**Kick-off: collaborative welding robot cart**

Small and mid-sized fabrication shops, buying through welding dealers, cannot find welders for short runs. They want a six-axis collaborative arm and its MIG/MAG equipment on one cart that a welder wheels to the bench, teaches by hand and sets going. We design the arm too.

**Targets**
- 200 a year, mid-priced.
- Payload 10 kg, torch included; reach 1400 mm.
- Weld 1 m ahead of the cart's front, on a bench 850 mm high.
- Return to a taught point within 0.5 mm, also after the torch's worn front end is changed.
- 400 A at 60% duty, 1.2 mm wire at up to 20 m/min.
- Carry our usual power source (290 wide, 560 long, 480 high, 45 kg) and torch cooler (250 x 520 x 340, 20 kg).
- Mains 3 x 400 V, 32 A; 16 kW at most.
- Under 300 kg; through a 900 mm doorway with the arm folded.
- No tipping in any pose, without floor anchors.
- Survive 2 g bumps in transport, and a 200 N push wherever people lean on the wire feeder.
- Arm and controls to IP54: grinding dust, spatter, splashes.
- A stop on the cart and one in the user's hand. A power cut must not drop the arm.
- Dealers replace a joint's drive on site without opening its gear.

**Must fit**
Tool flange ISO 9409-1-50-4-M6; Euro torch connector; 15 kg, 300 mm spools on a 50 mm hub; M8 x 30 contact tips.

**Means**
We have a general machine and fabrication shop with machining, sheet work, welding, coating and assembly. Regular suppliers provide castings, forgings, mouldings, extrusions, gears, motors, electronics and standard parts.

The designer's answer:

**What loads the cart**

The arm sets the hard cases. Stretched out level with 10 kg, it needs about 300 N m at the shoulder: 10 x 9.81 x 1.4 = 137 N m for the payload, and an estimated 163 N m for the arm itself. When the shoulder brake catches a moving arm, the cart can feel 4 N m x 121 = 484 N m. A 2 g bump on about 50 kg of arm and payload racks the frame with 50 x 2 x 9.81 = 980 N.

**Where the arm stands**

The shoulder axis is 892 mm above the floor. With the flange facing down, the wire's end is 464 mm below it, so over an 850 mm bench the last wrist centre sits 528 mm above the shoulder. The level reach is then √(1286² − 528²) + 114 = 1287 mm. With the base 105 mm behind the cart's front, that leaves 1180 mm ahead of the cart. A base in the middle of the 1000 mm cart would leave about 790 mm, and miss the target.

So the arm takes a low deck at the front, and source and cooler stand side by side on the floor behind it as ballast. Stacked, they would be 820 mm high and push the rear deck up to at least 985 mm, against 798 mm now. Side by side they need 540 mm and a 75 mm aisle for cables, which leads to a cart 680 mm wide. The feeder stands on the rear deck, at the right. The arm stands 170 mm left of the middle, which leaves room for the torch cable but costs stability.

**Will it tip?**

The worst direction is left. With the casters swung inward, the wheels touch 232 mm from the middle. Cart and equipment are estimated at 210 kg, centred on the middle line or right of it, so they resist with 210 x 9.81 x 0.232 = 478 N m against 300 N m. That holds for slow work. A brake stop at full reach and speed, at 484 N m, could unload the right-hand wheels for a moment. The cart needs screw-down feet 350 mm either side of the middle, which resist with 210 x 9.81 x 0.35 = 721 N m, and a switch on each that holds the arm still until it bears. The model below still lacks these, the feeder hood, the gasket of the controls' cover, the joints' hard stops and the larger shoulder reducer, and all must be in it before release.

Even on its feet the cart could rock when the brake catches an upright arm in a sideways swing. The arm's estimated 36 kg m² slow at 484/36 = 13.4 rad/s², which pushes with 300/9.81 x 13.4 = 410 N at shoulder height, 892 mm up, and makes 484 + 366 = 850 N m for a moment. That is more than 721, so the feet must move out to 420 mm, where cart and arm resist with 210 x 9.81 x 0.42 + 50 x 9.81 x 0.25 = 988 N m.

**Frame**

The frame is 40 x 40 x 3 tube in S235, welded to a 4 mm floor. The foot sits on a 12 mm plate that bears on four solid bars, 40 wide and 28 thick. These are faced and tapped once the frame is welded, which takes out the frame's distortion under the arm. Posts in two rows 175 mm apart take the brake's moment as 484/0.175 = 2.8 kN per row. A 20 mm square brace runs down the aisle to the rear of the floor frame and stops the open bay racking. Walls, deck and doors are laser-cut and bent, which suits 200 a year because nothing needs a press tool. The doors lift out of their sills, so source and cooler slide out sideways.

**Six drives in three sizes**

Return within 0.5 mm rules out ordinary planetary gears: 3 arcmin of play at 1400 mm is 1.2 mm. All joints use strain wave gears with crossed roller bearings, frameless 48 V motors and spring-applied brakes.

One size throughout would be simpler. But gear, bearing, motor and brake of a shoulder drive weigh 5.2 kg, and those of a wrist drive 0.95 kg. Three shoulder drives at the wrist would add about 160 N m at the shoulder and use up its whole peak torque.

- **Base:** it carries no weight about its axis. Half its 459 N m peak turns an estimated 36 kg m² at 6.4 rad/s², so it reaches 120°/s in about 0.33 s.
- **Shoulder:** it needs 300 N m. The gear bears 280 lasting and 459 peak; the motor gives 3.9 x 121 = 472 before losses.
- **Elbow:** it needs an estimated 117 N m. The gear bears 140 lasting and 204 peak; the motor gives 2.0 x 101 = 202.
- **Wrists:** 10 kg at the flange, 156 mm from the first wrist axis, needs 15 N m, and about 20 with the wrist's own weight. The gear bears 39 lasting and 70 peak; the motor gives 0.6 x 101 = 61.

The upper arm is a 115 mm aluminium tube with a 4 mm wall at its ends. At 459 N m it sees 459,000/37,400 = 12 N/mm², so strength leaves room for stiffness.

**A drive that changes as one piece**

Each drive is a closed cartridge, built, greased and run in on the bench. Its output flange sits in a twelve-sided collar on the next link, and twelve radial screws draw the collar shut on it. An estimate gives 590, 265 and 89 N m of grip for the three sizes at the loosest fit, above the peak torques of 459, 204 and 70. This needs a slip test.

The housing goes over the drive and hides the screws. To change a drive, the dealer removes cap, board, housing and collar screws; the gear stays shut.

Housings are sand-cast in A356 and milled from three ends. At 200 to 400 a year of each kind, die-casting tools are hard to justify, and milling from solid would cut most of the block away. Foot, flanges and motor cases are turned from 6061.

**Torch**

A bracket carries the torch 150 mm off the flange axis, leaning back 13°, with a neck bent 22°. The wire's end therefore lands about 10 mm from the last axis, and turning the flange changes the torch's direction while the arc moves 20 mm at most.

Water runs up one side of the neck's copper conductor and back down the other. Phenolic, PTFE and alumina separate live metal from the neck's outer tube and the nozzle; the wire and its tip stay bare. The neck plugs onto two unevenly spaced dowels and one nut draws it home. Dowel play of 0.04 mm over 14.4 mm, at a tip 57 mm off the torch axis, moves the tip by up to 0.16 mm either way.

**Wire feed**

The bought four-roll drive turns its 18 mm pinion at 400 rpm. The 34 mm rolls then turn at 212 rpm, and 212 x π x 33.8 mm, measured where they grip the wire, gives 22.5 m/min. A 350 rpm pinion would give 19.6, just short of the 20 asked for. The spool hub tilts up 15°, so the spool's weight holds it on. The feeder's base ends 2 mm short of a cable grommet's soft rim; 6 mm longer, it would lie 4 mm over it.

**Cables**

Two power wires and a four-core signal cable run from board to board through the hollow joints, with 20 mm bores in the large ones and 11 mm in the wrists. The torch cable is 30 mm thick and cannot follow them, so two straps hold it outside the links. Water hoses plug in beside the feeder.

Controls sit behind the front door under a cover with a filter fan. Two safe lines reach every drive board; if either falls, torque goes off and the brakes set. Stop buttons on the left wall and on the pendant open both lines and also end arc, wire and gas.

**Order of assembly**

Weld the frame, face and tap the top bars, add the sheets and coat. Fit casters, controls, source and cooler, so the ballast is in before the arm, then the arm plate and the feeder. Bond, ream and pin the links on the bench. Build the arm from the tool flange inward and join it at the shoulder. Fit the torch, strap the cable and hang the doors; then test earth, leaks and stops.

**Check against the brief**

- **10 kg at 1400 mm:** reach met. Payload missed as a lasting load at full stretch: 300 N m against 280. Short holds are within the peak, and the torch alone needs about 195. The shoulder size needs a larger reducer, for at least 330 N m lasting, a tenth over the need because the arm's weight is estimated, and 484 in a brake stop, with housings, collars, foot and root ring to suit.
- **Bench 1 m ahead:** met, 1180 mm.
- **Return within 0.5 mm:** to be tested. A spare neck also depends on how evenly necks are bent.
- **400 A at 60%:** the source is rated for it; torch heating to be tested.
- **Wire speed:** met by rating, 400 x 18/34 x π x 33.8 mm = 22.5 m/min against 20, which leaves something for slip and load.
- **Source and cooler:** met. With the aisle they take 615 of the 676 mm between the walls, and the source's top, at 644 mm, clears the deck's beams at 755.
- **Mains:** missed with everything at full load. By rating, source, cooler and supply add up to 16.3 kVA. But the arc alone takes 400 x 34 = 13.6 kW, so with the source's losses full current may exceed 16 kW. Cooler and supply leave 16 − 13.6 − 2.3 = 0.1 kW for those losses, so while the arc burns the controller must cap the arm's power at what source and cooler leave of the 16 kW, a function it doesn't have yet. The source's input and the arm's draw at welding speed are still to be measured: if they come to more than 16 − 0.3 = 15.7 kW together, full current is missed. A source under 87% efficiency takes all of that alone. The 32 A isn't shown either: the phase that also feeds cooler and supply carries 14,000/(√3 x 400) + 2260/230 = 30 A by rating, before the supply's losses. Its current must be measured too, and the cap set to keep it under 32.
- **Mass:** met by estimate as modelled, 250 kg, or 265 with a full spool, against 300. Feet, hood and larger shoulder reducers have to be weighed, and share the 35 kg that are left.
- **Doorway:** to be tested. The cart alone is under 780 mm wide with the caster pedals swung out, but a folded pose of the arm has still to be tried.
- **Tipping:** missed until the cart has its feet, 420 mm out. How they clear side doors and casters and pass the doorway has to be worked out; then they are to be tested, also in a brake stop with the arm upright. Standing still or moving slowly, the cart has margin, 478 N m against 300; a brake stop at full reach leaves none.
- **2 g bumps:** to be tested. The brace takes 980/cos 35° = 1.2 kN and would buckle at about 23. A full spool thrown sideways bends the spool post with about 75 N m, so 75,000/360 = 208 N/mm² against a yield of 235, with little to spare; the 3 mm feeder base under it has still to be worked out.
- **200 N push:** to be tested. The feeder's cross bar sees 35 N/mm², but the 2 mm sides are not worked out where it meets them, nor for a push at the top. The hood will be leant on as well, and must bear the same push.
- **IP54:** missed at the feeder and the controls, to be tested elsewhere. The controls' cover stands 1 mm clear of its plate all round, and a gasket must close that gap. The feeder is open, so its wire, which is live during welding, is exposed to dust and hands. A hinged, insulating hood must close over spool, rolls and wire; its shape, its hinge and the way out for the hoses have to be worked out.
- **Stops and power cut:** met for holding. Both stops are there, and the brakes hold 484, 202 and 50 N m against 300, 117 and about 20. Stops from full speed are to be tested with the larger reducer, since 484 N m is above the present shoulder gear's peak of 459.
- **Drive change on site:** met, with the gear shut. The arm comes apart at that joint, so everything beyond it has to be held or lifted off. Dealers hang it in two slings from a workshop crane before the housing screws come out.
- **Standard interfaces:** met, with four M6 on a 50 mm circle, a Euro socket, a 50 mm hub for 300 mm spools and M8 x 30 tips.
- **Volume:** the processes suit 200 a year.
- **Price:** not costed.

Another weak spot: the joints have no hard stops, so the controller's limits alone protect the harness. Each joint needs a stop just past its limit, 160° either way at the elbow and 175° elsewhere, and these have to be designed before release.

design.py (build123d, millimetres) builds the pieces and their assembly, and ends with product, the parts list, where each made piece names the folder of its shop programs. Part 1 of 5:

FILE: design.py
"""Collaborative MIG welding cart: a 10 kg, 1400 mm six-axis arm with torch and wire feeder on a steel cart."""

from dataclasses import dataclass
from functools import cache
from math import cos, radians, sin, tan

from build123d import *


# ---------------------------------------------------------------- cart
CART_W, CART_L, CART_CLIP = 680, 1000, 40
UNDERSIDE, FRONT_DECK, REAR_DECK, UPSTAND = 160, 712, 798, 918
WALL_T, DECK_T, DOOR_T = 2, 3, 1.5
FLOOR_T = 4
EDGE_BREAK = 0.3  # on the cut edges of doors, panel, walls, deck, plate and tray that a hand meets
FLOOR_TOP = UNDERSIDE + FLOOR_T
INNER_W = CART_W - 2 * WALL_T
PLATE_T, PLATE_L, PLATE_GAP = 12, 240, 1.5
FRAME_TOP = FRONT_DECK - PLATE_T
WALL_TOP = FRAME_TOP - 1  # the plate bears on the faced bars alone
RAMP_TOP = 335  # the ramp rises to here at 45 degrees
UPSTAND_CHEEK = 14
RAIL_H = 17
OPENING_LOW = UNDERSIDE + RAIL_H
TUBE, TUBE_WALL, TOP_BAR, TOP_STOCK, BEAM_L, SILL = 40, 3, 28, 2, 640, 15
RIVET_NUT_D, RIVET_NUT_HEAD = 9, 0.5
FRONT_ROW, MID_ROW, RAMP_ROW, REAR_ROW = 45, PLATE_L - TUBE / 2, 440, CART_L - WALL_T - TUBE / 2
FRONT_POST_X, MID_POST_X, REAR_POST_X = 255, 200, (BEAM_L - TUBE) / 2
POST_FOOT = FLOOR_TOP + TUBE
FRONT_POST_L, REAR_POST_L = FRAME_TOP - TOP_BAR - POST_FOOT, REAR_DECK - DECK_T - TUBE - POST_FOOT
TIE_L, SPINE_L = MID_ROW - FRONT_ROW - TUBE, REAR_ROW - MID_ROW - TUBE
AISLE, BRACE, BRACE_WALL, BRACE_SLOPE = -18, 20, 2, 35
BRACE_L = (FRAME_TOP - TOP_BAR / 2 - POST_FOOT) / sin(radians(BRACE_SLOPE))
BEAM_SCREWS, TIE_SCREWS = (-275, -60, 60, 275), (-42, 42)
DOOR_LOW, DOOR_GAP, DOOR_TOP_GAP = FLOOR_TOP + SILL, 2, 4
FRONT_DOOR_W, FRONT_DOOR_H, FRONT_DOOR_D = 561, 499, FRONT_ROW - TUBE / 2
SIDE_DOOR_Y, SIDE_DOOR_W, SIDE_DOOR_H, SIDE_DOOR_D, SIDE_DOOR_CLIP = 268, 717, 597, (CART_W - BEAM_L) / 2, 70
DOOR_PLAY, BOLT_PLAY, BUFFER, BUFFER_SQUEEZE, BUFFER_DROP = 3, 0.3, (20, 14), 0.26, 13
FRONT_LATCHES, SIDE_LATCHES, LATCH_DROP = (-204, 204), (140, 649), 33
LATCH_W, LATCH_H, LATCH_CUT_W, LATCH_CUT_H = 29, 45, 24, 40
STUD_SPAN, STUD_IN, STUD_L, STUD_HOLE, DOOR_TILT = 400, WALL_T + SILL / 2, 14, 6.5, 3.5
VENT_LARGE, VENT_SMALL, VENT_RISE, VENT_LOW = (16, 33), (11, 26), 41, 51
FRONT_VENT_PITCH, FRONT_VENT_COLUMNS, FRONT_VENT_ROWS = 33, 14, 6
SIDE_VENT_START, SIDE_VENT_PITCH, SIDE_VENT_COLUMNS, SIDE_VENT_ROWS = 90, 30, 19, 9
POCKET_Y, POCKET_W, POCKET_D = 108, 77, 55
UPPER_POCKET_Z, UPPER_POCKET_H, LOWER_POCKET_Z, LOWER_POCKET_H = 558, 160, 279, 130
SERVICE_SOCKET, WORK_SOCKET, KEY_SWITCH = (-12, -54), (-8, 40), (-18, 3)  # from the middle of their pockets
WELL_X, WELL_W, WELL_LOW, WELL_HIGH = -160, 260, 720, 790
WELL_FLOOR, WELL_BACK, WELL_SIDE = WELL_LOW - 10, RAMP_TOP + 3, WELL_W / 2 + 10
TRAY_AT, TRAY_W, TRAY_L, TRAY_H, TRAY_SCREWS = (-130, 720), 340, 380, 36, 240
PENDANT_X, PENDANT_W, PENDANT_H, PENDANT_T, PENDANT_LEAN = -194, 248, 155, 20, 27
CRADLE_Y, CRADLE_LIP, CRADLE_SCREWS, PENDANT_UP = 426, 36, 200, 6
HOOK_X, HOOK_W, HOOK_H, CHEEK_LOW, CHEEK_TOP, CHEEK_D = 82, 50, 16, 44, 100, 46
STAY_W, STAY_UP, STAY_BACK, STAY_LIP = 40, 120, 74, 24
GRIP_X, GRIP_W, GRIP_LOW, GRIP_TOP, GRIP_D, GRIP_STOP = -70, 56, 36, 157, 52, 34
CASTER_X, CASTER_ROWS, CASTER_PLATE, CASTER_HOLES = 265, (120, 890), (115, 100), (85, 70)
WHEEL_D, WHEEL_W, CASTER_TRAIL, CASTER_PLATE_T = 125, 50, 33, 5
CASTER_TURNS = (-65, -58, 150, 196)
SOURCE_AT, SOURCE_SIZE, SOURCE_FEET = (165, 552), (290, 560, 480), (230, 480)
COOLER_AT, COOLER_SIZE, COOLER_FEET = (-180, 552), (250, 520, 340), (190, 440)
GEAR_Z, GEAR_W, GEAR_H, GEAR_T, GEAR_SCREWS = 430, 440, 440, 3, 380
CONTROLLER_AT, CONTROLLER_SIZE, SUPPLY_AT, SUPPLY_SIZE = (40, 65), (245, 180, 90), (-10, 190), (295, 41, 127)  # the supply stands on its edge
RAIL_AT, RAIL_L, RAIL_SCREWS, EARTH_STUD, FRAME_EARTH = (0, -143), 380, 310, (-156, -86), (-156, 255)
COVER_T, COVER_POST, FAN_AT, OUTLET_AT, FILTER_CUT, ARM_SOCKET = 1, 135, (-155, 20), (110, 90), 92, (-125, 135)
ENTRY_AT, ENTRY_W, ENTRY_H = (-66, -58), 212, 30
ENTRIES = {"mains": (-163, 12), "earth": (-149, 4), "service": (-138, 6), "pendant": (-124, 8), "weld control": (-108, 6), "source": (-68, 12), "cooler": (-36, 6),
           "mode": (2, 4), "stop": (14, 5), "key": (26, 4)}  # x and d of each cable
REAR_H = REAR_DECK - DECK_T - UNDERSIDE - 3
REAR_SCREWS = (80, 310, 540)
ISOLATOR_AT, MAINS_GLAND, GAS_GLAND, PANEL_EARTH = (-190, 520), (-190, 400), (190, 520), (-60, 400)
STOP_BUTTON, MODE_SWITCH = (140, 600), (140, 520)
PANEL_HOLE, SWITCH_KEYS, SOCKET_KEYS = 22.5, (3.2, 12.85, (90,)), (5, 14, (90, 270))  # width, reach and angles of the notches, the first to IEC 60947-5-1
KEY_PLAY = 0.25
DECK_GROMMETS, GROMMET_D = ((215, 930), (-20, 935)), 40

# ---------------------------------------------------------------- wire feeder, from the front of its frame
FEEDER_X, FEEDER_Y, FEEDER_W, FEEDER_T, FEEDER_BASE_T = 222, 430, 196, 2, 3
RIM_W, RIM_T = 12, 2
FEEDER_OUTLINE = [(60, 0), (0, 0, 45), (0, 198, 30), (213, 314, 14), (226, 27, 75), (410, 27, 12), (410, 0)]
FEEDER_WINDOW = [(30, 32, 24), (30, 180, 16), (182, 260, 42), (190, 32, 38)]
FEEDER_BASE = (-168, -46, 108, 474)  # ends short of the grommet behind it
FEEDER_BOLTS = [(-152, -30), (42, -30), (-152, 464), (92, 464)]
FACIA_W = FEEDER_W - 2 * (FEEDER_T + RIM_W)
FACIA_KNEE, FACIA_SLOPE, FACIA_L, FACIA_CUT_X, FACIA_CUT_Z = 166, 35, 160, 22, 70
GAS_OUTLET, TRIGGER_SOCKET = (-56, 82), (-16, 82)
KNOBS, INCH_BUTTON = ((-44, 52), (-50, 128)), (-30, 92)
HANDLE_AT, HANDLE_D, HANDLE_WALL = (188, 286), 20, 1.5
CROSS_BAR_AT, CROSS_BAR, CROSS_BAR_SCREWS = (146, 258), 20, (-36, -12)
WIRE_X, WIRE_Z, DRIVE_SCREWS = 60, 123, (80, 150)
WIRE_D, ROLL_D, ROLL_GAP, ROLL_GROOVE, ROLL_Y = 1.2, 34, 0.6, 0.5, (88, 140)
PINION_Y, PINION_Z, PINION_D, VALVE_AT = sum(ROLL_Y) / 2, WIRE_Z - (ROLL_D + ROLL_GAP) / 2, ROLL_Y[1] - ROLL_Y[0] - ROLL_D, (-12, 114, 26)
SPOOL_AT, SPOOL_TILT, SPOOL_POST_W, SPOOL_POST_T, SPOOL_KNEE, SPOOL_HUB_L = (-50, 379), 15, 60, 6, 150, 152
COOLANT_AT, COOLANT_W, COOLANT_H = (-134, 130), 64, 52

# ---------------------------------------------------------------- arm
BASE_AT = (-170, 105)
SHOULDER_HEIGHT, UPPER_ARM, FOREARM, FLANGE_REACH = 180, 700, 586, 106
UPPER_ARM_PITCH, FOREARM_PITCH, WRIST_PITCH, WRIST_ROLL = 138.5, 51.7, 33.5, -10
SEAM, MARK_D, MARK_IN = 0.6, 2.5, 3.5
HOUSING_WALL, RIB_IN, RIB_D, CORE_STOCK = 4, 4, 6.4, 1.5
CAP_RIM, CAP_RING_T = 2.4, 2.6
CAP_H = CAP_RIM + CAP_RING_T
GASKET_T, GASKET_GROOVE, CAP_LAND = 1, 0.7, 1.3
BEARING_W, SHIM_T, END_PLAY, REAR_T, REAR_SPIGOT, PCB_T, SPACER_L = 7, 0.8, 0.03, 7.5, 2, 1.6, 6
SPLINE_SPIGOT, BRIM_SPIGOT, SEAL_UP, ENCODER_BOSS, ENCODER_H = 2, 1, 1.8, 4, 5.8
CIRCLE_SCREWS, POST_ANGLES, BRAKE_ANGLES, CASE_GRIP, CASE_SCREW_L = 12, (90, 210, 330), (30, 150, 270), 2.3, 12
LEAD_ANGLE, TERMINAL_H, LUG_HOLE = 270, 7, 3.2
DOWEL_PLAY, SEAT_PLAY = 0.1, 0.08
COLLAR_BAND = 0.02  # a collar's bore is held so close, plus or minus
DRIVE_PORTS = {"minus": (22, -6), "plus": (22, 4.5), "inner CAN": (12, 13.5), "outer CAN": (24, 14), "U": (-13, -26), "V": (0, -27), "W": (13, -26),
               "encoder": (-30, 0), "brake": (-26, 14)}  # on the small board
TOOL_PORTS = {"minus": (-10, 14), "plus": (0.5, 14), "CAN": (12, 15), "button": (22, 0), "socket": (-7, -20), "light": (-22.5, 0)}
IO_POST_ANGLES = (90, 210, 315)
PRESS, LIGHT_PRESS, BOND, SLIDE, REGISTER = 0.04, 0.02, 0.1, 0.04, 0.02  # fits, on the diameter
PIN_FIT = 0.02  # holes that hold a dowel are reamed so much under size


@dataclass(frozen=True)
class Core:
    """What joints of like size share round their shafts"""
    name: str
    seat: float
    bearing: float
    seal: float
    bore: float
    tube: float
    tube_bore: float
    screw: float
    brake: float
    posts: float
    board: float
    wire: float
    phase: float
    slot: float
    bush: tuple
    hub: float
    boss: float
    lip: float


LARGE = Core("Large", seat=35, bearing=47, seal=42, bore=26, tube=23, tube_bore=20, screw=3, brake=75, posts=82, board=100, wire=3.6, phase=2.4, slot=6, bush=(18, 26, 1, 12), hub=25, boss=34, lip=28)
SMALL = Core("Small", seat=20, bearing=32, seal=28, bore=15, tube=13, tube_bore=11, screw=2.5, brake=50, posts=59, board=74, wire=2.7, phase=1.5, slot=4, bush=(10, 15, 0.5, 10), hub=15, boss=23, lip=21)


@dataclass(frozen=True)
class Size:
    """A size of joint. z runs from the output seam to the cap, x along the branch. All after ring_w is"""
    name: str
    d: float
    nose: float
    tail: float
    branch: float
    blend: float
    ring_w: float
    core: Core
    gear: int
    ratio: int
    screw: float
    face_pcd: float
    bite: float
    pilot: float
    dowel_r: float
    face_t: float
    flange_t: float
    spline_d: float
    spline_t: float
    race_d: float
    unit_d: float
    unit_pcd: float
    seal_d: float
    race_t: float
    brim_t: float
    plate_t: float
    ledge_t: float
    case_d: float
    stator_d: float
    rotor_d: float
    stack: float
    winding: float
    brake_t: float
    output_screw: float
    housing_screw: float
    link_screw: float
    collar_t: float
    collar_screw: float
    dowel: float
    rib_r: float

    mouth = property(lambda j: j.nose + j.tail - CAP_H)
    flex_d = property(lambda j: round(j.gear * 2.54, 1))
    spline_register = property(lambda j: round(j.flex_d + 5))
    brim_register = property(lambda j: j.race_d + 4)
    flange_d = property(lambda j: j.spline_d + 4)
    collar_d = property(lambda j: j.flange_d + 2 * j.collar_t)
    collar_h = property(lambda j: j.flange_t + 1)
    collar_thread = property(lambda j: j.collar_screw - j.collar_t + 2 * PITCH[j.screw])
    seal_w = property(lambda j: j.spline_t - 3)
    spline_top = property(lambda j: j.flange_t + j.spline_t)
    race_top = property(lambda j: j.spline_top + j.race_t)
    brim_top = property(lambda j: j.race_top + j.brim_t)
    plate_top = property(lambda j: j.brim_top + j.plate_t)
    ledge_top = property(lambda j: j.plate_top + j.ledge_t)
    cam_top = property(lambda j: j.spline_top + 7)
    stack_low = property(lambda j: j.plate_top + 1 + j.winding)
    stack_top = property(lambda j: j.stack_low + j.stack)
    case_top = property(lambda j: j.stack_top + j.winding + 1 + REAR_SPIGOT)
    case_pcd = property(lambda j: (j.case_d + j.stator_d) / 2)
    rear_top = property(lambda j: j.case_top + REAR_T)
    brake_top = property(lambda j: j.rear_top + j.brake_t)
    head_low = property(lambda j: j.brake_top + 5)
    board_low = property(lambda j: j.head_low + PCB_T + SPACER_L)
    lead_z = property(lambda j: j.stack_top + 1)
    cap_pcd = property(lambda j: j.d - 2 * RIB_IN)
    cap_spigot = property(lambda j: j.cap_pcd - RIB_D - 1)


SHOULDER = Size("Shoulder", d=150, nose=95, tail=87, branch=90, blend=13, ring_w=9, core=LARGE, gear=32, ratio=120,
                screw=5, face_pcd=100, bite=11, pilot=50, dowel_r=37, face_t=17, flange_t=11, spline_d=110, spline_t=14,
                race_d=118, unit_d=142, unit_pcd=132, seal_d=135, race_t=24, brim_t=4, plate_t=8, ledge_t=9,
                case_d=116, stator_d=102, rotor_d=66, stack=32, winding=6, brake_t=25, output_screw=40, housing_screw=30, link_screw=25,
                collar_t=7, collar_screw=16, dowel=12, rib_r=10.5)
ELBOW = Size("Elbow", d=116, nose=74, tail=64, branch=66, blend=6, ring_w=8, core=LARGE, gear=25, ratio=100,
             screw=4, face_pcd=77, bite=7.5, pilot=40, dowel_r=28, face_t=12.5, flange_t=8.5, spline_d=85, spline_t=10,
             race_d=89, unit_d=108, unit_pcd=100, seal_d=102, race_t=20, brim_t=3.5, plate_t=6, ledge_t=6,
             case_d=89, stator_d=76, rotor_d=50, stack=24, winding=5, brake_t=15, output_screw=30, housing_screw=25, link_screw=16,
             collar_t=4.5, collar_screw=12, dowel=10, rib_r=10.5)
WRIST = Size("Wrist", d=90, nose=59, tail=55, branch=55, blend=9, ring_w=7, core=SMALL, gear=17, ratio=100,
             screw=3, face_pcd=54, bite=7, pilot=28, dowel_r=19.5, face_t=12, flange_t=6.5, spline_d=60, spline_t=7,
             race_d=64, unit_d=80, unit_pcd=74, seal_d=75, race_t=16, brim_t=3, plate_t=5, ledge_t=6,
             case_d=66, stator_d=55, rotor_d=33, stack=16, winding=4, brake_t=13, output_screw=25, housing_screw=20, link_screw=16,
             collar_t=4, collar_screw=10, dowel=8, rib_r=8.5)
SIZES = (SHOULDER, SHOULDER, ELBOW, WRIST, WRIST, WRIST)
PILOT_L, DOWEL_OUT, SCREW_SHORT = 5, 5, 0.5

FOOT_D, FOOT_H, FOOT_RIM, FOOT_NECK, FOOT_SEAT = 190, SHOULDER_HEIGHT - SHOULDER.nose, 16, 12, 20
FOOT_PCD, FOOT_TURN, FOOT_NOTCH_R, FOOT_NOTCH_FLARE = 170, 15, 8.5, 38
FOOT_CABLE_D = 60
BAND_W, BAND_T, ROOT_COLLAR_D, ROOT_COLLAR, ROOT_L = 20, 3, 128, (56, 120), 150
ROOT_RING_D = 128
UPPER_TUBE_D, UPPER_TUBE_BORE, FORE_TUBE_D, FORE_TUBE_BORE = 115, 107, 90, 83
SOCKET_L, PIN_IN, PIN_D, PIN_L = 35, 6, 3, 8
WRIST_SOCKET_L, WRIST_END_WALL, WRIST_SCREW_ROWS, WRIST_SCREW_ANGLES = 45, 7, (14, 36), (160, 230, 300)
UPPER_TUBE_L = UPPER_ARM - SHOULDER.branch - ROOT_L - ELBOW.branch
BEND_OUT, BEND_UP, BEND_R = 66, 78, 62
FORE_TUBE_L = FOREARM - BEND_UP - WRIST.branch
STRAP_W, STRAP_T, UPPER_STRAP, FORE_STRAP, UPPER_STRAP_TURN, FORE_STRAP_TURN = 52, 2.5, 178, 250, 0, -12
TORCH_CABLE_D = 30
TOOL_BODY_D, TOOL_BODY_L, TOOL_COLLAR, TOOL_PORT_Z = 84, 30, 10, 20
TOOL_ROOM_D, TOOL_PCD, TOOL_DISC_D, TOOL_DISC_T, IO_BOARD_D, IO_POSTS = 62, 72, 81, 5, 56, 46
LIGHT_Z, LIGHT_LEAD_R = 4.5, 29.5
TOOL_FACE = FLANGE_REACH - WRIST.nose
ISO_D, ISO_PCD, ISO_RECESS, ISO_PIN = 63, 50, 31.5, 6  # ISO 9409-1-50-4-M6

# ---------------------------------------------------------------- torch: x out from the flange's axis, z out from its face
ADAPTER_D, ADAPTER_T = 66, 12
ROOT_SCREWS, ROOT_PINS, ROOT_GRIP = 14, 28, 8
BRACKET_T = 20
BRACKET_OUTLINE = [(-18, ADAPTER_T), (20, ADAPTER_T), (83, 106, 9), (124, 104), (114, 147), (72, 137, 6), (1, 32, 9), (-18, 24)]
BRACKET_HOLES, BRACKET_GROOVE = ((24, 36), (17, 42)), ((34, 56), (74, 115))
CLAMP_AT, TORCH_LEAN = (150, 132), 13
CLAMP_L, CLAMP_W, CLAMP_IN, CLAMP_OUT, CLAMP_BORE, CLAMP_SCREW_X = 42, 46, 28, 28, 32, 20
TONGUE_L, TONGUE_SCREWS = 34, ((-38, -9), (-38, 13), (-55, 5))
TONGUE_PINS = ((-46, -12), (-55, 16))
COLLAR_D, COLLAR_END, HANDLE_SCREW_Z, HANDLE_SCREW_TURN = 42, -36, -72, -110
KEY_D, KEY_R, SLEEVE_REAR, SLEEVE_FRONT = 2.5, 18.5, -50, 30
BODY_D, BODY_REAR_D, BODY_REAR, BODY_THREAD, BODY_FACE, BODY_BORE, BODY_BORE_L = 27, 36, -80, 37, 47, 9, 64
PORT_X, PORT_TILT, PORT_L, WATER_X, WATER_D, WATER_L, NIPPLE_L, NIPPLE_SHOULDER, BARB_L, LINER_D = 11.5, 3, 68, 8.5, 4.5, 62, 40, 13.6, 15, 4
O_RING_SEAT, O_RING_DEEP, NECK_PIN_R, NECK_PIN_ANGLES, NECK_PIN_OUT = 2.4, 0.8, 7.3, (90, 250), 7
PLUG_D, PLUG_FLANGE, PLUG_FLOOR, PLUG_END, PLUG_TILT, NUT_LIP, BUSH_D, BUSH_START, FERRULE_START = 20, 53, 65, 80, 10, 58, 24, 63, 69
NUT_D, NUT_START, NUT_END, FERRULE_D, FERRULE_END, HANDLE_END = 58, 22, 72, 28, 99, -175
BOOT_KNEE, BOOT_R, BOOT_BEND, BOOT_TURN = -200, 105, 40, 150
NECK_D, NECK_KNEE, NECK_BEND, NECK_R, TIE_Z = 19, 201, 22, 70, 179
NOZZLE_D, SEAT_START, SEAT_SCREW_Z, SEAT_SCREW_TURN, NOZZLE_START, NOZZLE_END, NOZZLE_CONE = 28, 64, 70, -55, 79, 153, 34
CERAMIC_D, CERAMIC_START, SEAT_END, WATER_END, CORE_END, GUARD_END, TIP_L, TIP_THREAD = 18, 76, 100, 102, 108, 112, 30, 10
TIP_SEAT = NOZZLE_END - 2 - TIP_L + TIP_THREAD


@dataclass(frozen=True)
class Layer:
    """A tube or wire of the swan neck. It starts on the torch's axis, and ends so far past the knee"""
    d: float
    wall: float
    start: float
    end: float

    bore = property(lambda t: t.d - 2 * t.wall)


GAS_TUBE, DIVIDER, CONDUCTOR = Layer(6.5, 0.5, PLUG_FLOOR - 7, CORE_END), Layer(3.2, 0, PLUG_FLOOR, WATER_END - 6), Layer(15, 1, PLUG_FLOOR, CORE_END)
SLEEVING, JACKET = Layer(16.9, 0.9, PLUG_END, CERAMIC_START), Layer(NECK_D, 1, PLUG_END + 5, CERAMIC_START - 2)

PITCH = {2: 0.4, 2.5: 0.45, 3: 0.5, 4: 0.7, 5: 0.8, 6: 1, 8: 1.25, 10: 1.5}
CLEAR = {2: 2.4, 2.5: 2.9, 3: 3.4, 4: 4.5, 5: 5.5, 6: 6.6, 8: 9, 10: 11}
HEAD = {2: 3.8, 2.5: 4.5, 3: 5.5, 4: 7, 5: 8.5, 6: 10, 8: 13, 10: 16}
SPOT = {2: 4.2, 2.5: 5, 3: 6.2, 4: 7.6, 5: 9.4, 6: 11, 8: 15}
KEY = {2: 1.5, 2.5: 2, 3: 2.5, 4: 3, 5: 4, 6: 5, 8: 6, 10: 8}
POINT, JIG_POINT = tan(radians(20)), tan(radians(31))  # of a 140 and a 118 degree drill
UP = (Align.CENTER, Align.CENTER, Align.MIN)
DOWN = (Align.CENTER, Align.CENTER, Align.MAX)


# ================================================================ sketches and holes
def edges_through(corners, closed=True):
    """Lines through (x, y) corners. A third number rounds that corner, or chamfers it if negative."""
    points, turns = [Vector(c[0], c[1]) for c in corners], []
    for k, (p, corner) in enumerate(zip(points, corners)):
        if len(corner) == 2:
            turns.append((p, None, p))
            continue
        back, on, size = (points[k - 1] - p).normalized(), (points[(k + 1) % len(points)] - p).normalized(), corner[2]
        half = radians(back.get_angle(on)) / 2
        run = size / tan(half) if size > 0 else -size
        turns.append((p + back * run, p + (back + on).normalized() * size * (1 / sin(half) - 1) if size > 0 else None, p + on * run))
    edges = []
    for (a, middle, b), after in zip(turns, [*turns[1:], turns[0] if closed else None]):
        if a != b:
            edges.append(Edge.make_line(a, b) if middle is None else Edge.make_three_point_arc(a, middle, b))
        if after and (after[0] - b).length > 1e-4:
            edges.append(Edge.make_line(b, after[0]))
    return edges


def outline(corners, plane=Plane.XY):
    """A sketch through corners, facing the way of its plane."""
    face = Face(Wire(edges_through(corners)))
    return plane * (face if face.normal_at().Z > 0 else -face)


def half_section(*corners):
    """The sketch of a turned piece, through (diameter, z) corners."""
    return outline([(d / 2, *rest) for d, *rest in corners], Plane.XZ)


def beside(corners, t, closed=False):
    """The same run of corners, t to its left."""
    points, out = [Vector(c[0], c[1]) for c in corners], []
    for k, (p, corner) in enumerate(zip(points, corners)):
        before = (p - points[k - 1]).normalized() if k or closed else (points[1] - p).normalized()
        after = (points[(k + 1) % len(points)] - p).normalized() if k + 1 < len(points) or closed else before
        q = p + Vector(-before.Y - after.Y, before.X + after.X) * (t / (1 + before.dot(after)))
        out.append((q.X, q.Y, *(r - t if before.cross(after).Z > 0 else r + t for r in corner[2:])))
    return out


def strip(corners, t, plane=Plane.XY):
    """The section of a bent sheet: t thick, to the left of its corners."""
    return outline([*corners, *beside(corners, t)[::-1]], plane)


def flange(a, b, t, height):
    """A flange bent up square, at a radius of t, from the edge a to b of a sheet that lies to its left."""
    way = (Vector(b) - Vector(a)).normalized()
    section = strip([(0, 0), (2 * t, 0, 2 * t), (2 * t, height)], t, Plane(a, x_dir=(way.Y, -way.X, 0), z_dir=-way))
    return Solid.extrude(section, Vector(b) - Vector(a))


def polar(d, angles, z=0):
    return [Rot(Z=a) * Pos(d / 2, 0, z) for a in angles]


def evenly(count, start=0):
    return [start + 360 * k / count for k in range(count)]


def radial(d, angles, z=0):
    """Places on a diameter that look outward."""
    return [p * Rot(Y=90) for p in polar(d, angles, z)]


def corners_of(size, at=(0, 0), z=0):
    return [Pos(at[0] + i * size[0] / 2, at[1] + k * size[1] / 2, z) for k in (-1, 1) for i in (-1, 1)]


class Bore(BasePartObject):
    """A hole down from each place, through (diameter, depth) corners."""

    def __init__(self, *corners, above=0):
        rim = [(0, above), (corners[0][0], above), *((d, -depth) for d, depth in corners if depth > -above)]
        rim += [(0, rim[-1][1])] if rim[-1][0] else []
        super().__init__(Solid.revolve(half_section(*rim), 360, Axis.Z), mode=Mode.SUBTRACT)


def through(d, depth, above=0):
    return Bore((d, depth), above=above)


def blind(d, depth, above=0):
    return Bore((d, depth), (0, depth + POINT * d / 2), above=above)


def reamed(d, depth, above=0):
    core = round(d - 0.2, 1)
    return Bore((d, depth), (core, depth), (core, depth + 0.8), (0, depth + 0.8 + POINT * core / 2), above=above)


def tapped(m, depth, above=0):
    core, drilled = m - PITCH[m], depth + 2 * PITCH[m]
    return Bore((m, depth), (core, depth), (core, drilled), (0, drilled + POINT * core / 2), above=above)


def counterbored(m, sunk, depth, above=0):
    return Bore((SPOT[m], sunk), (CLEAR[m], sunk), (CLEAR[m], depth), above=above)


def countersunk(m, depth, sunk=0):
    d = 2.24 * m + 2 * sunk
    return Bore((d + 1, -0.5), (CLEAR[m], (d - CLEAR[m]) / 2), (CLEAR[m], depth), above=1)


def thread(m, start, end, male=False, pitch=None):
    return {"male": male, "d": m, "pitch": pitch or PITCH[m], "from": list(start), "to": list(end)}


def threads_at(places, m, depth):
    return [thread(m, p.position, (p * Pos(Z=-depth)).position) for p in places]


# ================================================================ standard parts
@cache
def make_cap_screw(m, length):
    with BuildPart() as screw:
        revolve(half_section((0, m), (HEAD[m], m, -m / 10), (HEAD[m], 0), (m, 0), (m, -length, -m / 8), (0, -length)), Axis.Z)
        with BuildSketch(Plane.XY.offset(m)):
            RegularPolygon(KEY[m] / 2, 6, major_radius=False)
        extrude(amount=-0.55 * m, mode=Mode.SUBTRACT)
    return screw.part


@cache
def make_button_screw(m, length):
    d, h = {3: 5.7, 4: 7.6, 5: 9.5, 6: 10.5}[m], 0.55 * m
    with BuildPart() as screw:
        revolve(half_section((0, h), (0.4 * d, h), (0.85 * d, 0.55 * h), (d, 0.15 * h), (d, 0), (m, 0), (m, -length, -m / 8), (0, -length)), Axis.Z)
        with BuildSketch(Plane.XY.offset(h)):
            RegularPolygon(0.3 * m, 6, major_radius=False)
        extrude(amount=-0.7 * h, mode=Mode.SUBTRACT)
    return screw.part


@cache
def make_countersunk_screw(m, length):
    with BuildPart() as screw:
        revolve(half_section((0, 0), (2.24 * m, 0), (m, -0.62 * m), (m, -length, -m / 10), (0, -length)), Axis.Z)
        with BuildSketch():
            RegularPolygon(0.31 * m, 6, major_radius=False)
        extrude(amount=-0.4 * m, mode=Mode.SUBTRACT)
    return screw.part


@cache
def make_hexagon_bolt(m, length):
    with BuildPart() as bolt:
        with BuildSketch():
            RegularPolygon(HEAD[m] / 2, 6, major_radius=False)
        extrude(amount=0.66 * m)
        Cylinder(m / 2, length, align=DOWN)
    return bolt.part


@cache
def make_nut(m=8):
    with BuildPart() as nut:
        with BuildSketch():
            RegularPolygon(HEAD[m] / 2, 6, major_radius=False)
        extrude(amount={5: 4.7, 8: 6.8}[m])
        Hole(m / 2)
    return nut.part


@cache
def make_pin(d, length):
    with BuildPart() as pin:
        revolve(half_section((0, 0), (d, 0, -0.3), (d, length, -0.3), (0, length)), Axis.Z)
    return pin.part


@cache
def make_o_ring(bore, cord):
    with BuildPart() as ring:
        Torus((bore + cord) / 2, cord / 2)
    return ring.part


def make_set_screw(m, length):
    with BuildPart() as screw:
        revolve(half_section((0, 0), (m, 0), (m, -length, -m / 8), (0, -length)), Axis.Z)
        with BuildSketch():
            RegularPolygon(m / 4, 6, major_radius=False)
        extrude(amount=-0.4 * m, mode=Mode.SUBTRACT)
    return screw.part


@cache
def make_ring(bore, d, width):
    with BuildPart() as ring:
        Cylinder(d / 2, width, align=UP)
        Hole(bore / 2)
    return ring.part


def make_lip_seal(shaft, d, width):
    """d is its seat; the rubber skin is 0.2 larger, and the free lip 0.5 smaller than the shaft."""
    lip = shaft + (d - shaft) / 4
    with BuildPart() as seal:
        revolve(half_section((d + 0.2, 0), (d + 0.2, width), (d - 2, width), (d - 2, 1.2), (lip + 1.2, 1.2), (shaft + 1.6, width - 0.8), (shaft - 0.5, width - 1.2), (lip - 0.6, 0)), Axis.Z)
    return seal.part


@cache
def make_standoff(m, length, stud=None, deep=5.2):
    with BuildPart() as post:
        with BuildSketch():
            RegularPolygon(HEAD[m] / 2, 6, major_radius=False, rotation=30)
        extrude(amount=length)
        Cylinder(m / 2, stud or 2 * m, align=DOWN)
        with Locations((0, 0, length)):
            through(m, deep)
    return post.part


# ================================================================ joints: made pieces
def branch_face(j):
    """The face of the branch, looking outward, with x toward the cap."""
    return Location(Plane((j.branch, 0, j.nose), x_dir=(0, 0, 1), z_dir=(1, 0, 0)))


def face_screws(j, z=0):
    return polar(j.face_pcd, evenly(CIRCLE_SCREWS, 15), z)


def unit_screws(j, z=0):
    return polar(j.unit_pcd, evenly(CIRCLE_SCREWS), z)


def case_screws(j, z=0):
    return polar(j.unit_pcd - 1, evenly(4, 15), z)


def collar_screws(j, d):
    return radial(d, evenly(CIRCLE_SCREWS), j.collar_h / 2)


def cap_screws(j, z=0):
    return polar(j.cap_pcd, evenly(4, 45), z)


def face_dowel(j):
    """Where the dowel starts that clocks a joint's output or a tube end on its face."""
    return Pos(j.dowel_r, 0, -j.dowel / 2 + (j is SHOULDER))


def face_holes(j, face):
    """What every link has where a joint's output or a tube end meets it: the bore for the harness, and a dowel hole"""
    d, deep = j.screw + DOWEL_PLAY, DOWEL_OUT + 1
    with BuildPart() as holes:
        add(face * Solid.revolve(half_section((0, 0), (j.pilot + 1, 0), (j.pilot, -0.5), (j.pilot, -j.face_t - 3), (0, -j.face_t - 3)), 360, Axis.Z))
        add(face * Pos(j.dowel_r) * Solid.revolve(half_section((0, 0), (d, 0), (d, -deep), (0, -deep - POINT * d / 2)), 360, Axis.Z))
    return holes.part


def collar_outline(j):
    with BuildSketch() as flats:
        RegularPolygon(j.collar_d / 2, CIRCLE_SCREWS, major_radius=False, rotation=180 / CIRCLE_SCREWS)
    return flats.sketch.face()


def link_collar(j):
    """Stands on a link, under the skirt of the next housing. A closed drive is set into it dry, and screwed from outside, one screw to a flat.
    The screws are tightened crosswise in two rounds, M5 to 7, M4 to 3.5 and M3 to 1.7 N m, and draw the collar shut on the drive's flange"""
    with BuildPart() as collar:
        extrude(collar_outline(j), j.collar_h)
        with Locations((0, 0, j.collar_h)):
            Bore((j.flange_d + 1, 0), (j.flange_d, 0.5), (j.flange_d, j.collar_h))
        with Locations(*collar_screws(j, j.collar_d)):
            through(CLEAR[j.screw], j.collar_t + 1)
    return collar.part


@cache
def tee(j, stock=0):
    """The outside of a housing: barrel and branch, blended. stock lengthens its three ends."""
    with BuildPart() as body:
        with Locations((0, 0, -20)):
            Cylinder(j.d / 2, j.mouth + 50, align=UP, rotation=(0, 0, 180))
        with BuildSketch(Plane.YZ), Locations((0, j.nose)):
            Circle(j.d / 2 - 0.5)
        extrude(amount=j.branch + 20)
        fillet([e for e in body.edges() if e.geom_type not in (GeomType.CIRCLE, GeomType.LINE)], j.blend)
        with Locations((-j.d, 0, SEAM - stock)):
            Box(j.d + j.branch + stock, 2 * j.d, j.mouth - SEAM + 2 * stock, align=(Align.MIN, Align.CENTER, Align.MIN), mode=Mode.INTERSECT)
    return body.part


def barrel_outline(j):
    """The milled bore over the ledge, with four ribs for the cap's screws"""
    r = j.d / 2 - HOUSING_WALL
    with BuildSketch() as bore:
        Circle(r)
        with Locations(*cap_screws(j)):
            Circle(RIB_D / 2, mode=Mode.SUBTRACT)
        fillet([v for v in bore.vertices() if min(abs(v.X), abs(v.Y)) > r / 2 and Vector(v).length > r - 0.01], j.rib_r)
    return bore.sketch.face()


def branch_room(j):
    """The cored room in the branch"""
    with BuildPart() as room:
        with BuildSketch(Plane.YZ), Locations((0, j.nose)):
            Circle(j.d / 2 - HOUSING_WALL - CORE_STOCK)
        extrude(amount=j.branch - j.face_t)
        fillet(room.edges().sort_by(Axis.X)[-1], 3)
        split(bisect_by=Plane.XY.offset(j.ledge_top + CORE_STOCK))
    return room.part


def make_housing(j, collar=False):
    """It goes over a closed drive. Its branch has a collar for the next drive, or threads for a link."""
    bore = j.unit_d + SEAT_PLAY
    with BuildPart() as housing:
        add(tee(j))
        add(branch_room(j), mode=Mode.SUBTRACT)
        extrude(Pos(Z=j.ledge_top) * barrel_outline(j), j.mouth - j.ledge_top, mode=Mode.SUBTRACT)
        seat = half_section((0, SEAM), (bore + 1, SEAM), (bore, SEAM + 0.5), (bore, j.plate_top), (j.case_d + 0.6, j.plate_top), (j.case_d + 0.6, j.ledge_top), (0, j.ledge_top))
        revolve(seat, Axis.Z, mode=Mode.SUBTRACT)
        with Locations(*unit_screws(j, j.ledge_top)):
            through(CLEAR[j.screw], j.ledge_t)
        with Locations(*cap_screws(j, j.mouth)):
            tapped(2, 6.5)
        with Locations(*radial(j.d, [180], SEAM + MARK_IN), branch_face(j) * radial(j.d - 1, [0], -MARK_IN)[0]):
            Bore((MARK_D, 0.6), (0, 0.6 + JIG_POINT * MARK_D / 2), above=2)  # the marks by which the joints are set to zero
        add(face_holes(j, branch_face(j)), mode=Mode.SUBTRACT)
        if collar:
            add(branch_face(j) * link_collar(j))
        else:
            with Locations(*(branch_face(j) * p for p in face_screws(j))):
                tapped(j.screw, j.bite + 1)
    return housing.part


def gasket_groove(j):
    """The land outside it seats on the housing, so the screws squeeze the foam by 30% and no more"""
    return make_ring(j.cap_spigot, j.d - 2 * CAP_LAND, GASKET_GROOVE)


def make_cap(j):
    top, boss, spigot = CAP_H, j.d - 1 - 2 * j.ring_w, j.cap_spigot
    with BuildPart() as cap:
        revolve(half_section((0, top), (boss - 0.1, top, -0.3), (boss - 0.1, CAP_RIM), (j.d, CAP_RIM, -0.4), (j.d, 0, -0.3), (spigot, 0), (spigot, -1.5, -0.3),
                             (spigot - 3, -1.5), (spigot - 3, 0), (boss - 6, top - 1.8), (0, top - 1.8)), Axis.Z)
        add(gasket_groove(j), mode=Mode.SUBTRACT)
        with Locations(*cap_screws(j, CAP_RIM)):
            through(CLEAR[2], CAP_RIM)
    return cap.part


def make_cap_ring(j):
    bore = j.d - 1 - 2 * j.ring_w
    with BuildPart() as ring:
        revolve(half_section((bore, 0), (j.d - 1, 0), (j.d - 1, CAP_RING_T, -0.6), (bore, CAP_RING_T)), Axis.Z)
        with Locations(*cap_screws(j, CAP_RING_T)):
            counterbored(2, 1.6, CAP_RING_T)
    return ring.part


def make_gasket(j):
    """Closed-cell foam, at its free thickness"""
    with BuildPart() as gasket:
        with BuildSketch():
            Circle(j.d / 2 - CAP_LAND - 0.2)
            Circle(j.cap_spigot / 2 + 0.2, mode=Mode.SUBTRACT)
            with Locations(*cap_screws(j)):
                Circle(CLEAR[2] / 2, mode=Mode.SUBTRACT)
        extrude(amount=GASKET_T)
    return gasket.part


def make_output_flange(j):
    """Closes the drive. It carries the circular spline in its rim and the cable tube in its hub, and is a close fit in the collar of the next link"""
    c, t, d, hub, hole, recess = j.core, j.flange_t, j.flange_d - REGISTER, j.pilot - 2, j.core.tube - 0.4, j.core.lip + 4
    with BuildPart() as disc:
        revolve(half_section((c.tube_bore, -PILOT_L, -0.4), (hub, -PILOT_L, -0.5), (hub, 0), (d, 0, -0.5), (d, t + 1.2),
                             (j.spline_d + SLIDE, t + 1.2, -0.3), (j.spline_d + SLIDE, t), (recess, t), (recess, t - 2.5), (hole, t - 2.5, -0.3), (hole, 1.5 - PILOT_L),
                             (c.tube_bore, 1.5 - PILOT_L)), Axis.Z)
        with Locations(*face_screws(j, t)):
            through(j.screw, t)  # tapped
        with Locations(*collar_screws(j, d)):
            tapped(j.screw, j.collar_thread)
        with Locations((j.dowel_r, 0, t)):
            through(j.screw - PIN_FIT, t)
    return disc.part


def make_cable_tube(j):
    """Turns with the output and shields the wires from the motor shaft. Its far end runs in the encoder's bearing"""
    c, low, step, top, seat = j.core, 1.5 - PILOT_L, j.head_low - 0.5, j.head_low + ENCODER_H, j.core.tube - 0.4 - SLIDE
    with BuildPart() as tube:
        revolve(half_section((c.tube_bore, low), (seat, low, -0.3), (seat, j.flange_t - 2), (c.tube, j.flange_t - 2), (c.tube, step), (c.tube - 0.6, step),
                             (c.tube - 0.6, top, -0.2), (c.tube_bore, top)), Axis.Z)
    return tube.part


def motor_case_blank(j):
    """Its spigot centres it in the flexspline's brim, and its rim lies free in the housing."""
    c, rim, seat, spigot = j.core, j.unit_d - 0.4, j.plate_top - BEARING_W, j.brim_register - REGISTER
    hub, low = seat - 6, j.brim_top - BRIM_SPIGOT
    with BuildPart() as case:
        revolve(half_section((c.seat + 2, hub), (c.bearing + 6, hub, -0.5), (c.bearing + 6, low), (spigot, low, -0.2), (spigot, j.brim_top), (rim, j.brim_top), (rim, j.plate_top, -0.4),
                             (j.case_d, j.plate_top), (j.case_d, j.case_top, -0.5), (j.stator_d, j.case_top, -0.4), (j.stator_d, j.stack_low), (j.stator_d - 3, j.stack_low),
                             (j.stator_d - 3, j.plate_top), (c.bearing, j.plate_top, -0.4), (c.bearing, seat), (c.seal, seat, -0.3), (c.seal, seat - 4.5), (c.seat + 2, seat - 4.5)), Axis.Z)
    return case.part


def diaphragm_room(j):
    """Bore and diameter of the recess in which the flexspline's diaphragm works."""
    return j.core.bearing + 6, j.brim_register - 5


def make_motor_case(j):
    """Front plate and stator sleeve in one, with the shaft seal and front bearing in its hub"""
    c = j.core
    with BuildPart() as case:
        add(motor_case_blank(j))
        with Locations((0, 0, j.brim_top - BRIM_SPIGOT)):
            add(make_ring(*diaphragm_room(j), BRIM_SPIGOT), mode=Mode.SUBTRACT)
        with Locations(*unit_screws(j, j.plate_top)):
            through(CLEAR[j.screw], j.plate_t)
        with Locations(*case_screws(j, j.plate_top)):
            counterbored(c.screw, j.plate_t - CASE_GRIP, j.plate_t)
        with Locations(*polar(j.case_pcd, evenly(4, 45), j.case_top)):
            tapped(c.screw, 6.5)
        with Locations(*polar(j.case_pcd, [LEAD_ANGLE], j.lead_z - 2.5)):  # the leads lie in this slot while the housing goes over them
            Box(12, c.slot, j.stack, align=UP, mode=Mode.SUBTRACT)
    return case.part


def make_motor_shaft(j):
    """From the front: wave generator, seal and bearing, rotor, rear bearing, brake on two flats, encoder ring"""
    c, low, rear = j.core, j.flange_t + 1, j.case_top - REAR_SPIGOT
    cam, seat, rotor, hub, ring = c.seat - 2 + PRESS, c.seat + 0.01, c.seat + 3.5, c.seat - 0.5, c.seat - 3
    with BuildPart() as shaft:
        revolve(half_section((c.bore, low), (cam, low, -0.4), (cam, j.cam_top), (seat, j.cam_top, -0.5), (seat, j.plate_top), (rotor, j.plate_top), (rotor + 3, j.plate_top + 2),
                             (rotor + 3, j.stack_low), (rotor, j.stack_low), (rotor, rear, -0.3), (seat, rear), (seat, rear + BEARING_W + 1), (hub, rear + BEARING_W + 1.5),
                             (hub, j.brake_top + 1), (ring, j.brake_top + 1), (ring, j.head_low - 0.8, -0.2), (c.bore, j.head_low - 0.8)), Axis.Z)
        with Locations((0, c.seat / 2 + 4, j.rear_top), (0, -c.seat / 2 - 4, j.rear_top)):
            Box(c.seat, 10, j.brake_t + 1, align=UP, mode=Mode.SUBTRACT)
    return shaft.part


def make_rear_plate(j):
    """Holds the rear bearing on a shim, so that the shaft is located both ways, and carries brake and standoffs"""
    c, low, spigot = j.core, -REAR_SPIGOT, j.stator_d - REGISTER
    floor = low + BEARING_W + SHIM_T + END_PLAY
    with BuildPart() as plate:
        revolve(half_section((c.bearing, low, -0.4), (spigot, low, -0.4), (spigot, 0), (j.case_d, 0), (j.case_d, REAR_T, -0.4), (c.seal, REAR_T), (c.seal, floor), (c.bearing, floor)), Axis.Z)
        with Locations(*polar(j.case_pcd, evenly(4, 45), REAR_T)):
            through(CLEAR[c.screw], REAR_T)
        with Locations(*polar(c.posts, POST_ANGLES, REAR_T), *polar(c.brake - 7, BRAKE_ANGLES, REAR_T)):
            through(c.screw, REAR_T + REAR_SPIGOT)
        with BuildSketch(), Locations(*polar(j.case_d, [LEAD_ANGLE])):  # notch for the motor's leads
            SlotOverall(j.case_d - j.stator_d - 1, c.slot)
        extrude(amount=REAR_T, mode=Mode.SUBTRACT)
    return plate.part


def board_notch(c):
    """Width and depth of the two notches through which the leads come up."""
    return 3 * c.wire + 3, c.wire + 1


def drive_port(c, name):
    """Where a terminal or socket stands on a drive board."""
    return tuple(round(2 * v * c.board / SMALL.board) / 2 for v in DRIVE_PORTS[name])


def make_drive_board(c):
    """Servo drive of one joint"""
    width, depth = board_notch(c)
    with BuildPart() as board:
        with BuildSketch():
            Circle(c.board / 2)
            Circle(c.tube_bore / 2, mode=Mode.SUBTRACT)
            with Locations(*polar(c.board, (0, LEAD_ANGLE))):
                RectangleRounded(2 * depth, width, 1.5, mode=Mode.SUBTRACT)
            with Locations(*polar(c.posts, POST_ANGLES)):
                Circle(c.screw / 2 + 0.15, mode=Mode.SUBTRACT)
            with Locations(*(drive_port(c, name) for name in ("plus", "minus", *"UVW"))):
                Circle(LUG_HOLE / 2, mode=Mode.SUBTRACT)
        extrude(amount=PCB_T)
    return board.part


def make_circular_spline(j):
    """Its spigot centres it in the bearing's inner ring."""
    bore, spigot, top = j.flex_d + 0.8, j.spline_register - REGISTER, j.spline_top + SPLINE_SPIGOT
    with BuildPart() as spline:
        revolve(half_section((bore, j.flange_t), (j.spline_d, j.flange_t, -0.3), (j.spline_d, j.spline_top, -0.8), (spigot, j.spline_top), (spigot, top, -0.3), (bore, top)), Axis.Z)
        with Locations(*face_screws(j, j.spline_top)):
            through(CLEAR[j.screw], j.spline_t)
    return spline.part


def make_flexspline(j):
    """One bore of its brim takes the spigots of both the bearing's outer ring and the motor case."""
    bore, web, register = j.flex_d - 1.2, j.race_top + BRIM_SPIGOT + 0.2, j.brim_register
    with BuildPart() as hat:
        revolve(half_section((bore, j.flange_t + 1), (j.flex_d + 0.4, j.flange_t + 1), (j.flex_d + 0.4, j.spline_top), (j.flex_d, j.spline_top + 1), (j.flex_d, web), (register, web),
                             (register, j.race_top), (j.unit_d - 0.2, j.race_top), (j.unit_d - 0.2, j.brim_top), (register, j.brim_top), (register, web + 0.6), (bore, web + 0.6)), Axis.Z)
        with Locations(*unit_screws(j, j.brim_top)):
            through(CLEAR[j.screw], j.brim_t)
        with Locations(*case_screws(j, j.brim_top)):
            through(CLEAR[j.core.screw], j.brim_t)
    return hat.part

def make_wave_generator(j):
    """The cam with its flexible ball bearing."""
    bore, d, low, race = j.core.seat - 2, j.flex_d - 1.4, j.flange_t + 1, j.gear / 12
    with BuildPart() as cam:
        revolve(half_section((bore, low), (d - 5 * race, low), (d - 5 * race, low + 1), (d - race, low + 1), (d - race, low), (d, low), (d, j.spline_top), (d - race, j.spline_top),
                             (d - race, j.spline_top - 1), (d - 5 * race, j.spline_top - 1), (d - 5 * race, j.spline_top), (bore + 10, j.spline_top), (bore + 10, j.cam_top), (bore, j.cam_top)), Axis.Z)
    return cam.part


def roller_track(j, gap):
    middle, v = j.spline_top + j.race_t / 2 - 2, j.race_t / 8
    return [(j.race_d + gap, middle - v), (j.race_d + gap + 2 * v, middle), (j.race_d + gap, middle + v)]


def make_inner_race(j):
    """Inner ring of the crossed roller bearing, with its rollers."""
    top, recess = j.race_top - 1, j.spline_top + SPLINE_SPIGOT + 0.3
    with BuildPart() as race:
        revolve(half_section((j.flex_d + 2.4, recess), (j.spline_register, recess), (j.spline_register, j.spline_top, -0.3), (j.race_d, j.spline_top), *roller_track(j, 0), (j.race_d, top), (j.flex_d + 2.4, top)), Axis.Z)
        with Locations(*face_screws(j, top)):
            counterbored(j.screw, top - j.output_screw - SCREW_SHORT, j.race_t)
    return race.part


def outer_race_threads(j):
    """Places, size and depth of the threads for the housing's screws, and for those that hold the drive together."""
    return ((unit_screws(j, j.race_top), j.screw, j.housing_screw + 2 - (j.ledge_top - j.race_top)),
            (case_screws(j, j.race_top), j.core.screw, CASE_SCREW_L + 2 - CASE_GRIP - j.brim_t))


def make_outer_race(j):
    """The output seal is seated against a shoulder in its skirt."""
    d, low, skirt, spigot, top = j.unit_d - 0.02, j.spline_top + 0.5, j.flange_t + SEAL_UP, j.brim_register - REGISTER, j.race_top + BRIM_SPIGOT
    with BuildPart() as race:
        revolve(half_section((d, j.race_top, -0.3), (d, skirt), (j.seal_d, skirt, -0.4), (j.seal_d, skirt + j.seal_w), (j.seal_d - 3, skirt + j.seal_w), (j.seal_d - 3, low), (j.race_d + 0.1, low),
                             *roller_track(j, 0.1), (j.race_d + 0.1, top), (spigot, top, -0.2), (spigot, j.race_top)), Axis.Z)
        for places, m, depth in outer_race_threads(j):
            with Locations(*places):
                through(m, depth)
    return race.part


def make_stator(j):
    d, bore = j.stator_d - BOND, j.rotor_d + 1
    with BuildPart() as stator:
        revolve(half_section((bore, j.stack_low), (bore + 2, j.stack_low), (bore + 2, j.stack_low - j.winding, 2), (d - 5, j.stack_low - j.winding, 2), (d - 5, j.stack_low), (d, j.stack_low),
                             (d, j.stack_top), (d - 5, j.stack_top), (d - 5, j.stack_top + j.winding, 2), (bore + 2, j.stack_top + j.winding, 2), (bore + 2, j.stack_top), (bore, j.stack_top)), Axis.Z)
    return stator.part


def make_rotor(j):
    with BuildPart() as rotor:
        with Locations((0, 0, j.stack_low)):
            add(make_ring(j.core.seat + 3.5 + BOND, j.rotor_d, j.stack))
    return rotor.part


def make_brake(j):
    """Coil, springs, armature and end plate, round the slot for the disc."""
    c, bore = j.core, j.core.seat + 7
    with BuildPart() as brake:
        revolve(half_section((bore, 0), (c.brake, 0), (c.brake, j.brake_t, -0.5), (bore, j.brake_t), (bore, 4.6), (c.brake - 12, 4.6), (c.brake - 12, 2), (bore, 2)), Axis.Z)
        with Locations(*polar(c.brake - 7, BRAKE_ANGLES, j.brake_t)):
            through(CLEAR[c.screw], j.brake_t)
    return brake.part


def make_brake_disc(c):
    with BuildPart() as disc:
        revolve(half_section((0, 0.5), (c.seat + 5, 0.5), (c.seat + 5, 2.1), (c.brake - 13, 2.1), (c.brake - 13, 4.5), (c.seat + 5, 4.5), (c.seat + 5, 9), (0, 9)), Axis.Z)
        with BuildSketch():
            Circle((c.seat - 0.45) / 2)
            Rectangle(c.seat, c.seat - 1.95, mode=Mode.INTERSECT)
        extrude(amount=9, mode=Mode.SUBTRACT)
    return disc.part


def make_encoder_head(c):
    """One board reads the motor's ring under it and the output's ring over it. Its boss holds the ball bearing in which the output's ring runs."""
    with BuildPart() as head:
        with BuildSketch():
            Circle(c.posts / 2 + 3)
            with Locations(*polar(c.posts, POST_ANGLES)):
                Circle(CLEAR[c.screw] / 2, mode=Mode.SUBTRACT)
        extrude(amount=PCB_T)
        Cylinder(c.boss / 2, ENCODER_BOSS, align=UP)
        Hole((c.hub + REGISTER) / 2)
        with Locations(*polar(c.posts - 2, [180], PCB_T)):
            Box(5, 10, 3.4, align=UP)
    return head.part


def make_output_ring(c):
    """The absolute encoder's ring on its steel hub. A puller under its rim draws it off the cable tube."""
    bore, web, low = c.tube - 0.6 - LIGHT_PRESS, ENCODER_BOSS + 0.3, PCB_T + 0.8
    with BuildPart() as ring:
        revolve(half_section((bore, 0, -0.2), (c.hub, 0), (c.hub, web), (c.boss + 1, web), (c.boss + 1, low), (c.boss + 9, low), (c.boss + 9, ENCODER_H), (bore, ENCODER_H)), Axis.Z)
    return ring.part


def make_v_ring(c):
    """Its bore is stretched on the cable tube. Its lip runs on the end of the large motor shaft, or on the face of the small wave generator."""
    bore = c.tube - 0.8
    with BuildPart() as ring:
        revolve(half_section((bore, 0), (c.lip, 0), (c.lip - 2.6, 1.8), (c.lip, 3.3), (c.lip - 0.8, 3.8), (bore, 2)), Axis.Z)
    return ring.part


def make_cable_bush(c):
    """Flanged polymer bush, against which the harness twists where it leaves the cable tube."""
    bore, collar, t, length = c.bush
    with BuildPart() as bush:
        revolve(half_section((bore, -t, -0.3), (collar, -t), (collar, 0), (c.tube_bore + PRESS, 0), (c.tube_bore + PRESS, length - t, -0.2), (bore, length - t)), Axis.Z)
    return bush.part


def make_bearing_ring(c, outer):
    """A ring of a thin-section ball bearing; the inner one carries the balls."""
    d, middle, seat = c.seat + 3.8 + 0.04 * outer, BEARING_W / 2, c.bearing if outer else c.seat
    with BuildPart() as ring:
        revolve(half_section((seat, 0, -0.3), (d, 0), (d, middle - 1), (d + 2, middle - 1), (d + 2, middle + 1), (d, middle + 1), (d, BEARING_W), (seat, BEARING_W, -0.3)), Axis.Z)
    return ring.part


# ================================================================ links
def foot_bolts(z=0):
    return polar(FOOT_PCD, evenly(4, 45), z)


def foot_notch():
    """The pocket for a foot bolt, about the bolt."""
    flare = tan(radians(FOOT_NOTCH_FLARE))
    tip = -FOOT_NOTCH_R / sin(radians(FOOT_NOTCH_FLARE))
    return [(tip, 0, FOOT_NOTCH_R), (20, -(20 - tip) * flare), (20, (20 - tip) * flare)]


def foot_slot():
    """The second dowel only clocks the foot."""
    with BuildSketch(Plane.XY.offset(-FOOT_H)) as slot, Locations((-FOOT_PCD / 2, 0)):
        SlotOverall(10, 8.05)
    return slot.sketch.face()


def make_foot():
    j, low = SHOULDER, -FOOT_H
    with BuildPart() as foot:
        revolve(half_section((0, 0), (j.d, 0, -0.5), (j.d, -FOOT_NECK), (FOOT_D, low + FOOT_RIM), (FOOT_D, low, -0.8),
                             (j.d, low, -0.8), (j.d - 12, low + FOOT_SEAT + 8), (j.d - 16, -j.face_t, 6), (0, -j.face_t)), Axis.Z)
        for bolt in foot_bolts(low + FOOT_SEAT):
            extrude(bolt * outline(foot_notch()), FOOT_H - FOOT_SEAT, mode=Mode.SUBTRACT)
        with Locations(*foot_bolts(low + FOOT_SEAT)):
            through(CLEAR[8], FOOT_SEAT)
        with Locations(Pos(FOOT_PCD / 2, 0, low) * Rot(X=180)):
            reamed(8, 9)
        extrude(foot_slot(), 9, mode=Mode.SUBTRACT)
        add(face_holes(j, Location()), mode=Mode.SUBTRACT)
        add(link_collar(j))
    return foot.part


def root_screws(d):
    return radial(d, evenly(CIRCLE_SCREWS), BAND_W / 2)


def make_root_ring():
    """Screwed to the branch of J2; the upper arm goes over it"""
    j, d = SHOULDER, ROOT_RING_D - SLIDE
    with BuildPart() as ring:
        revolve(half_section((j.pilot - 10, -PILOT_L, -1), (j.pilot - SLIDE, -PILOT_L, -0.5), (j.pilot - SLIDE, 0), (d, 0, -0.5), (d, BAND_W, -1), (84, BAND_W, -0.5), (84, 6, 2), (j.pilot - 10, 6, -1)), Axis.Z)
        with Locations(*face_screws(j, BAND_W)):
            counterbored(j.screw, BAND_W - j.link_screw + j.bite, BAND_W)
        with Locations(*root_screws(d)):
            tapped(5, 10)
        with Locations((j.dowel_r, 0, 6)):
            through(j.screw - PIN_FIT, 6)
    return ring.part


def tube_pins(d, z):
    """Their holes are drilled and reamed through tube and spigot together, once the bond has cured."""
    return radial(d, (60, 240), z)


def wrist_screws(d):
    """From the face of J4's branch. They hold the wrist in the forearm, on the side that is turned away."""
    return [p for z in WRIST_SCREW_ROWS for p in radial(d, WRIST_SCREW_ANGLES, z)]


def make_root_cone():
    d, neck, spigot, end = SHOULDER.d - 1, SHOULDER.d - 2 * BAND_T, UPPER_TUBE_BORE - BOND, ROOT_L + SOCKET_L
    with BuildPart() as cone:
        revolve(half_section((ROOT_RING_D, 0, -0.8), (neck, 0, -0.3), (neck, BAND_W), (d, BAND_W), (d, BAND_W + 6, 12), (ROOT_COLLAR_D, ROOT_COLLAR[0] - 6, 20), (ROOT_COLLAR_D, ROOT_COLLAR[1], 20),
                             (UPPER_TUBE_D, ROOT_L), (spigot, ROOT_L), (spigot, end, -1), (spigot - 9, end), (spigot - 9, ROOT_L - 4), (ROOT_COLLAR_D - 10, ROOT_COLLAR[1] - 6),
                             (ROOT_COLLAR_D - 10, ROOT_COLLAR[0] - 10), (ROOT_RING_D, BAND_W + 6)), Axis.Z)
        with Locations(*root_screws(neck)):
            countersunk(5, 10, 0.2)
        with Locations(*tube_pins(spigot, ROOT_L + PIN_IN)):
            through(PIN_D - PIN_FIT, 6)
    return cone.part
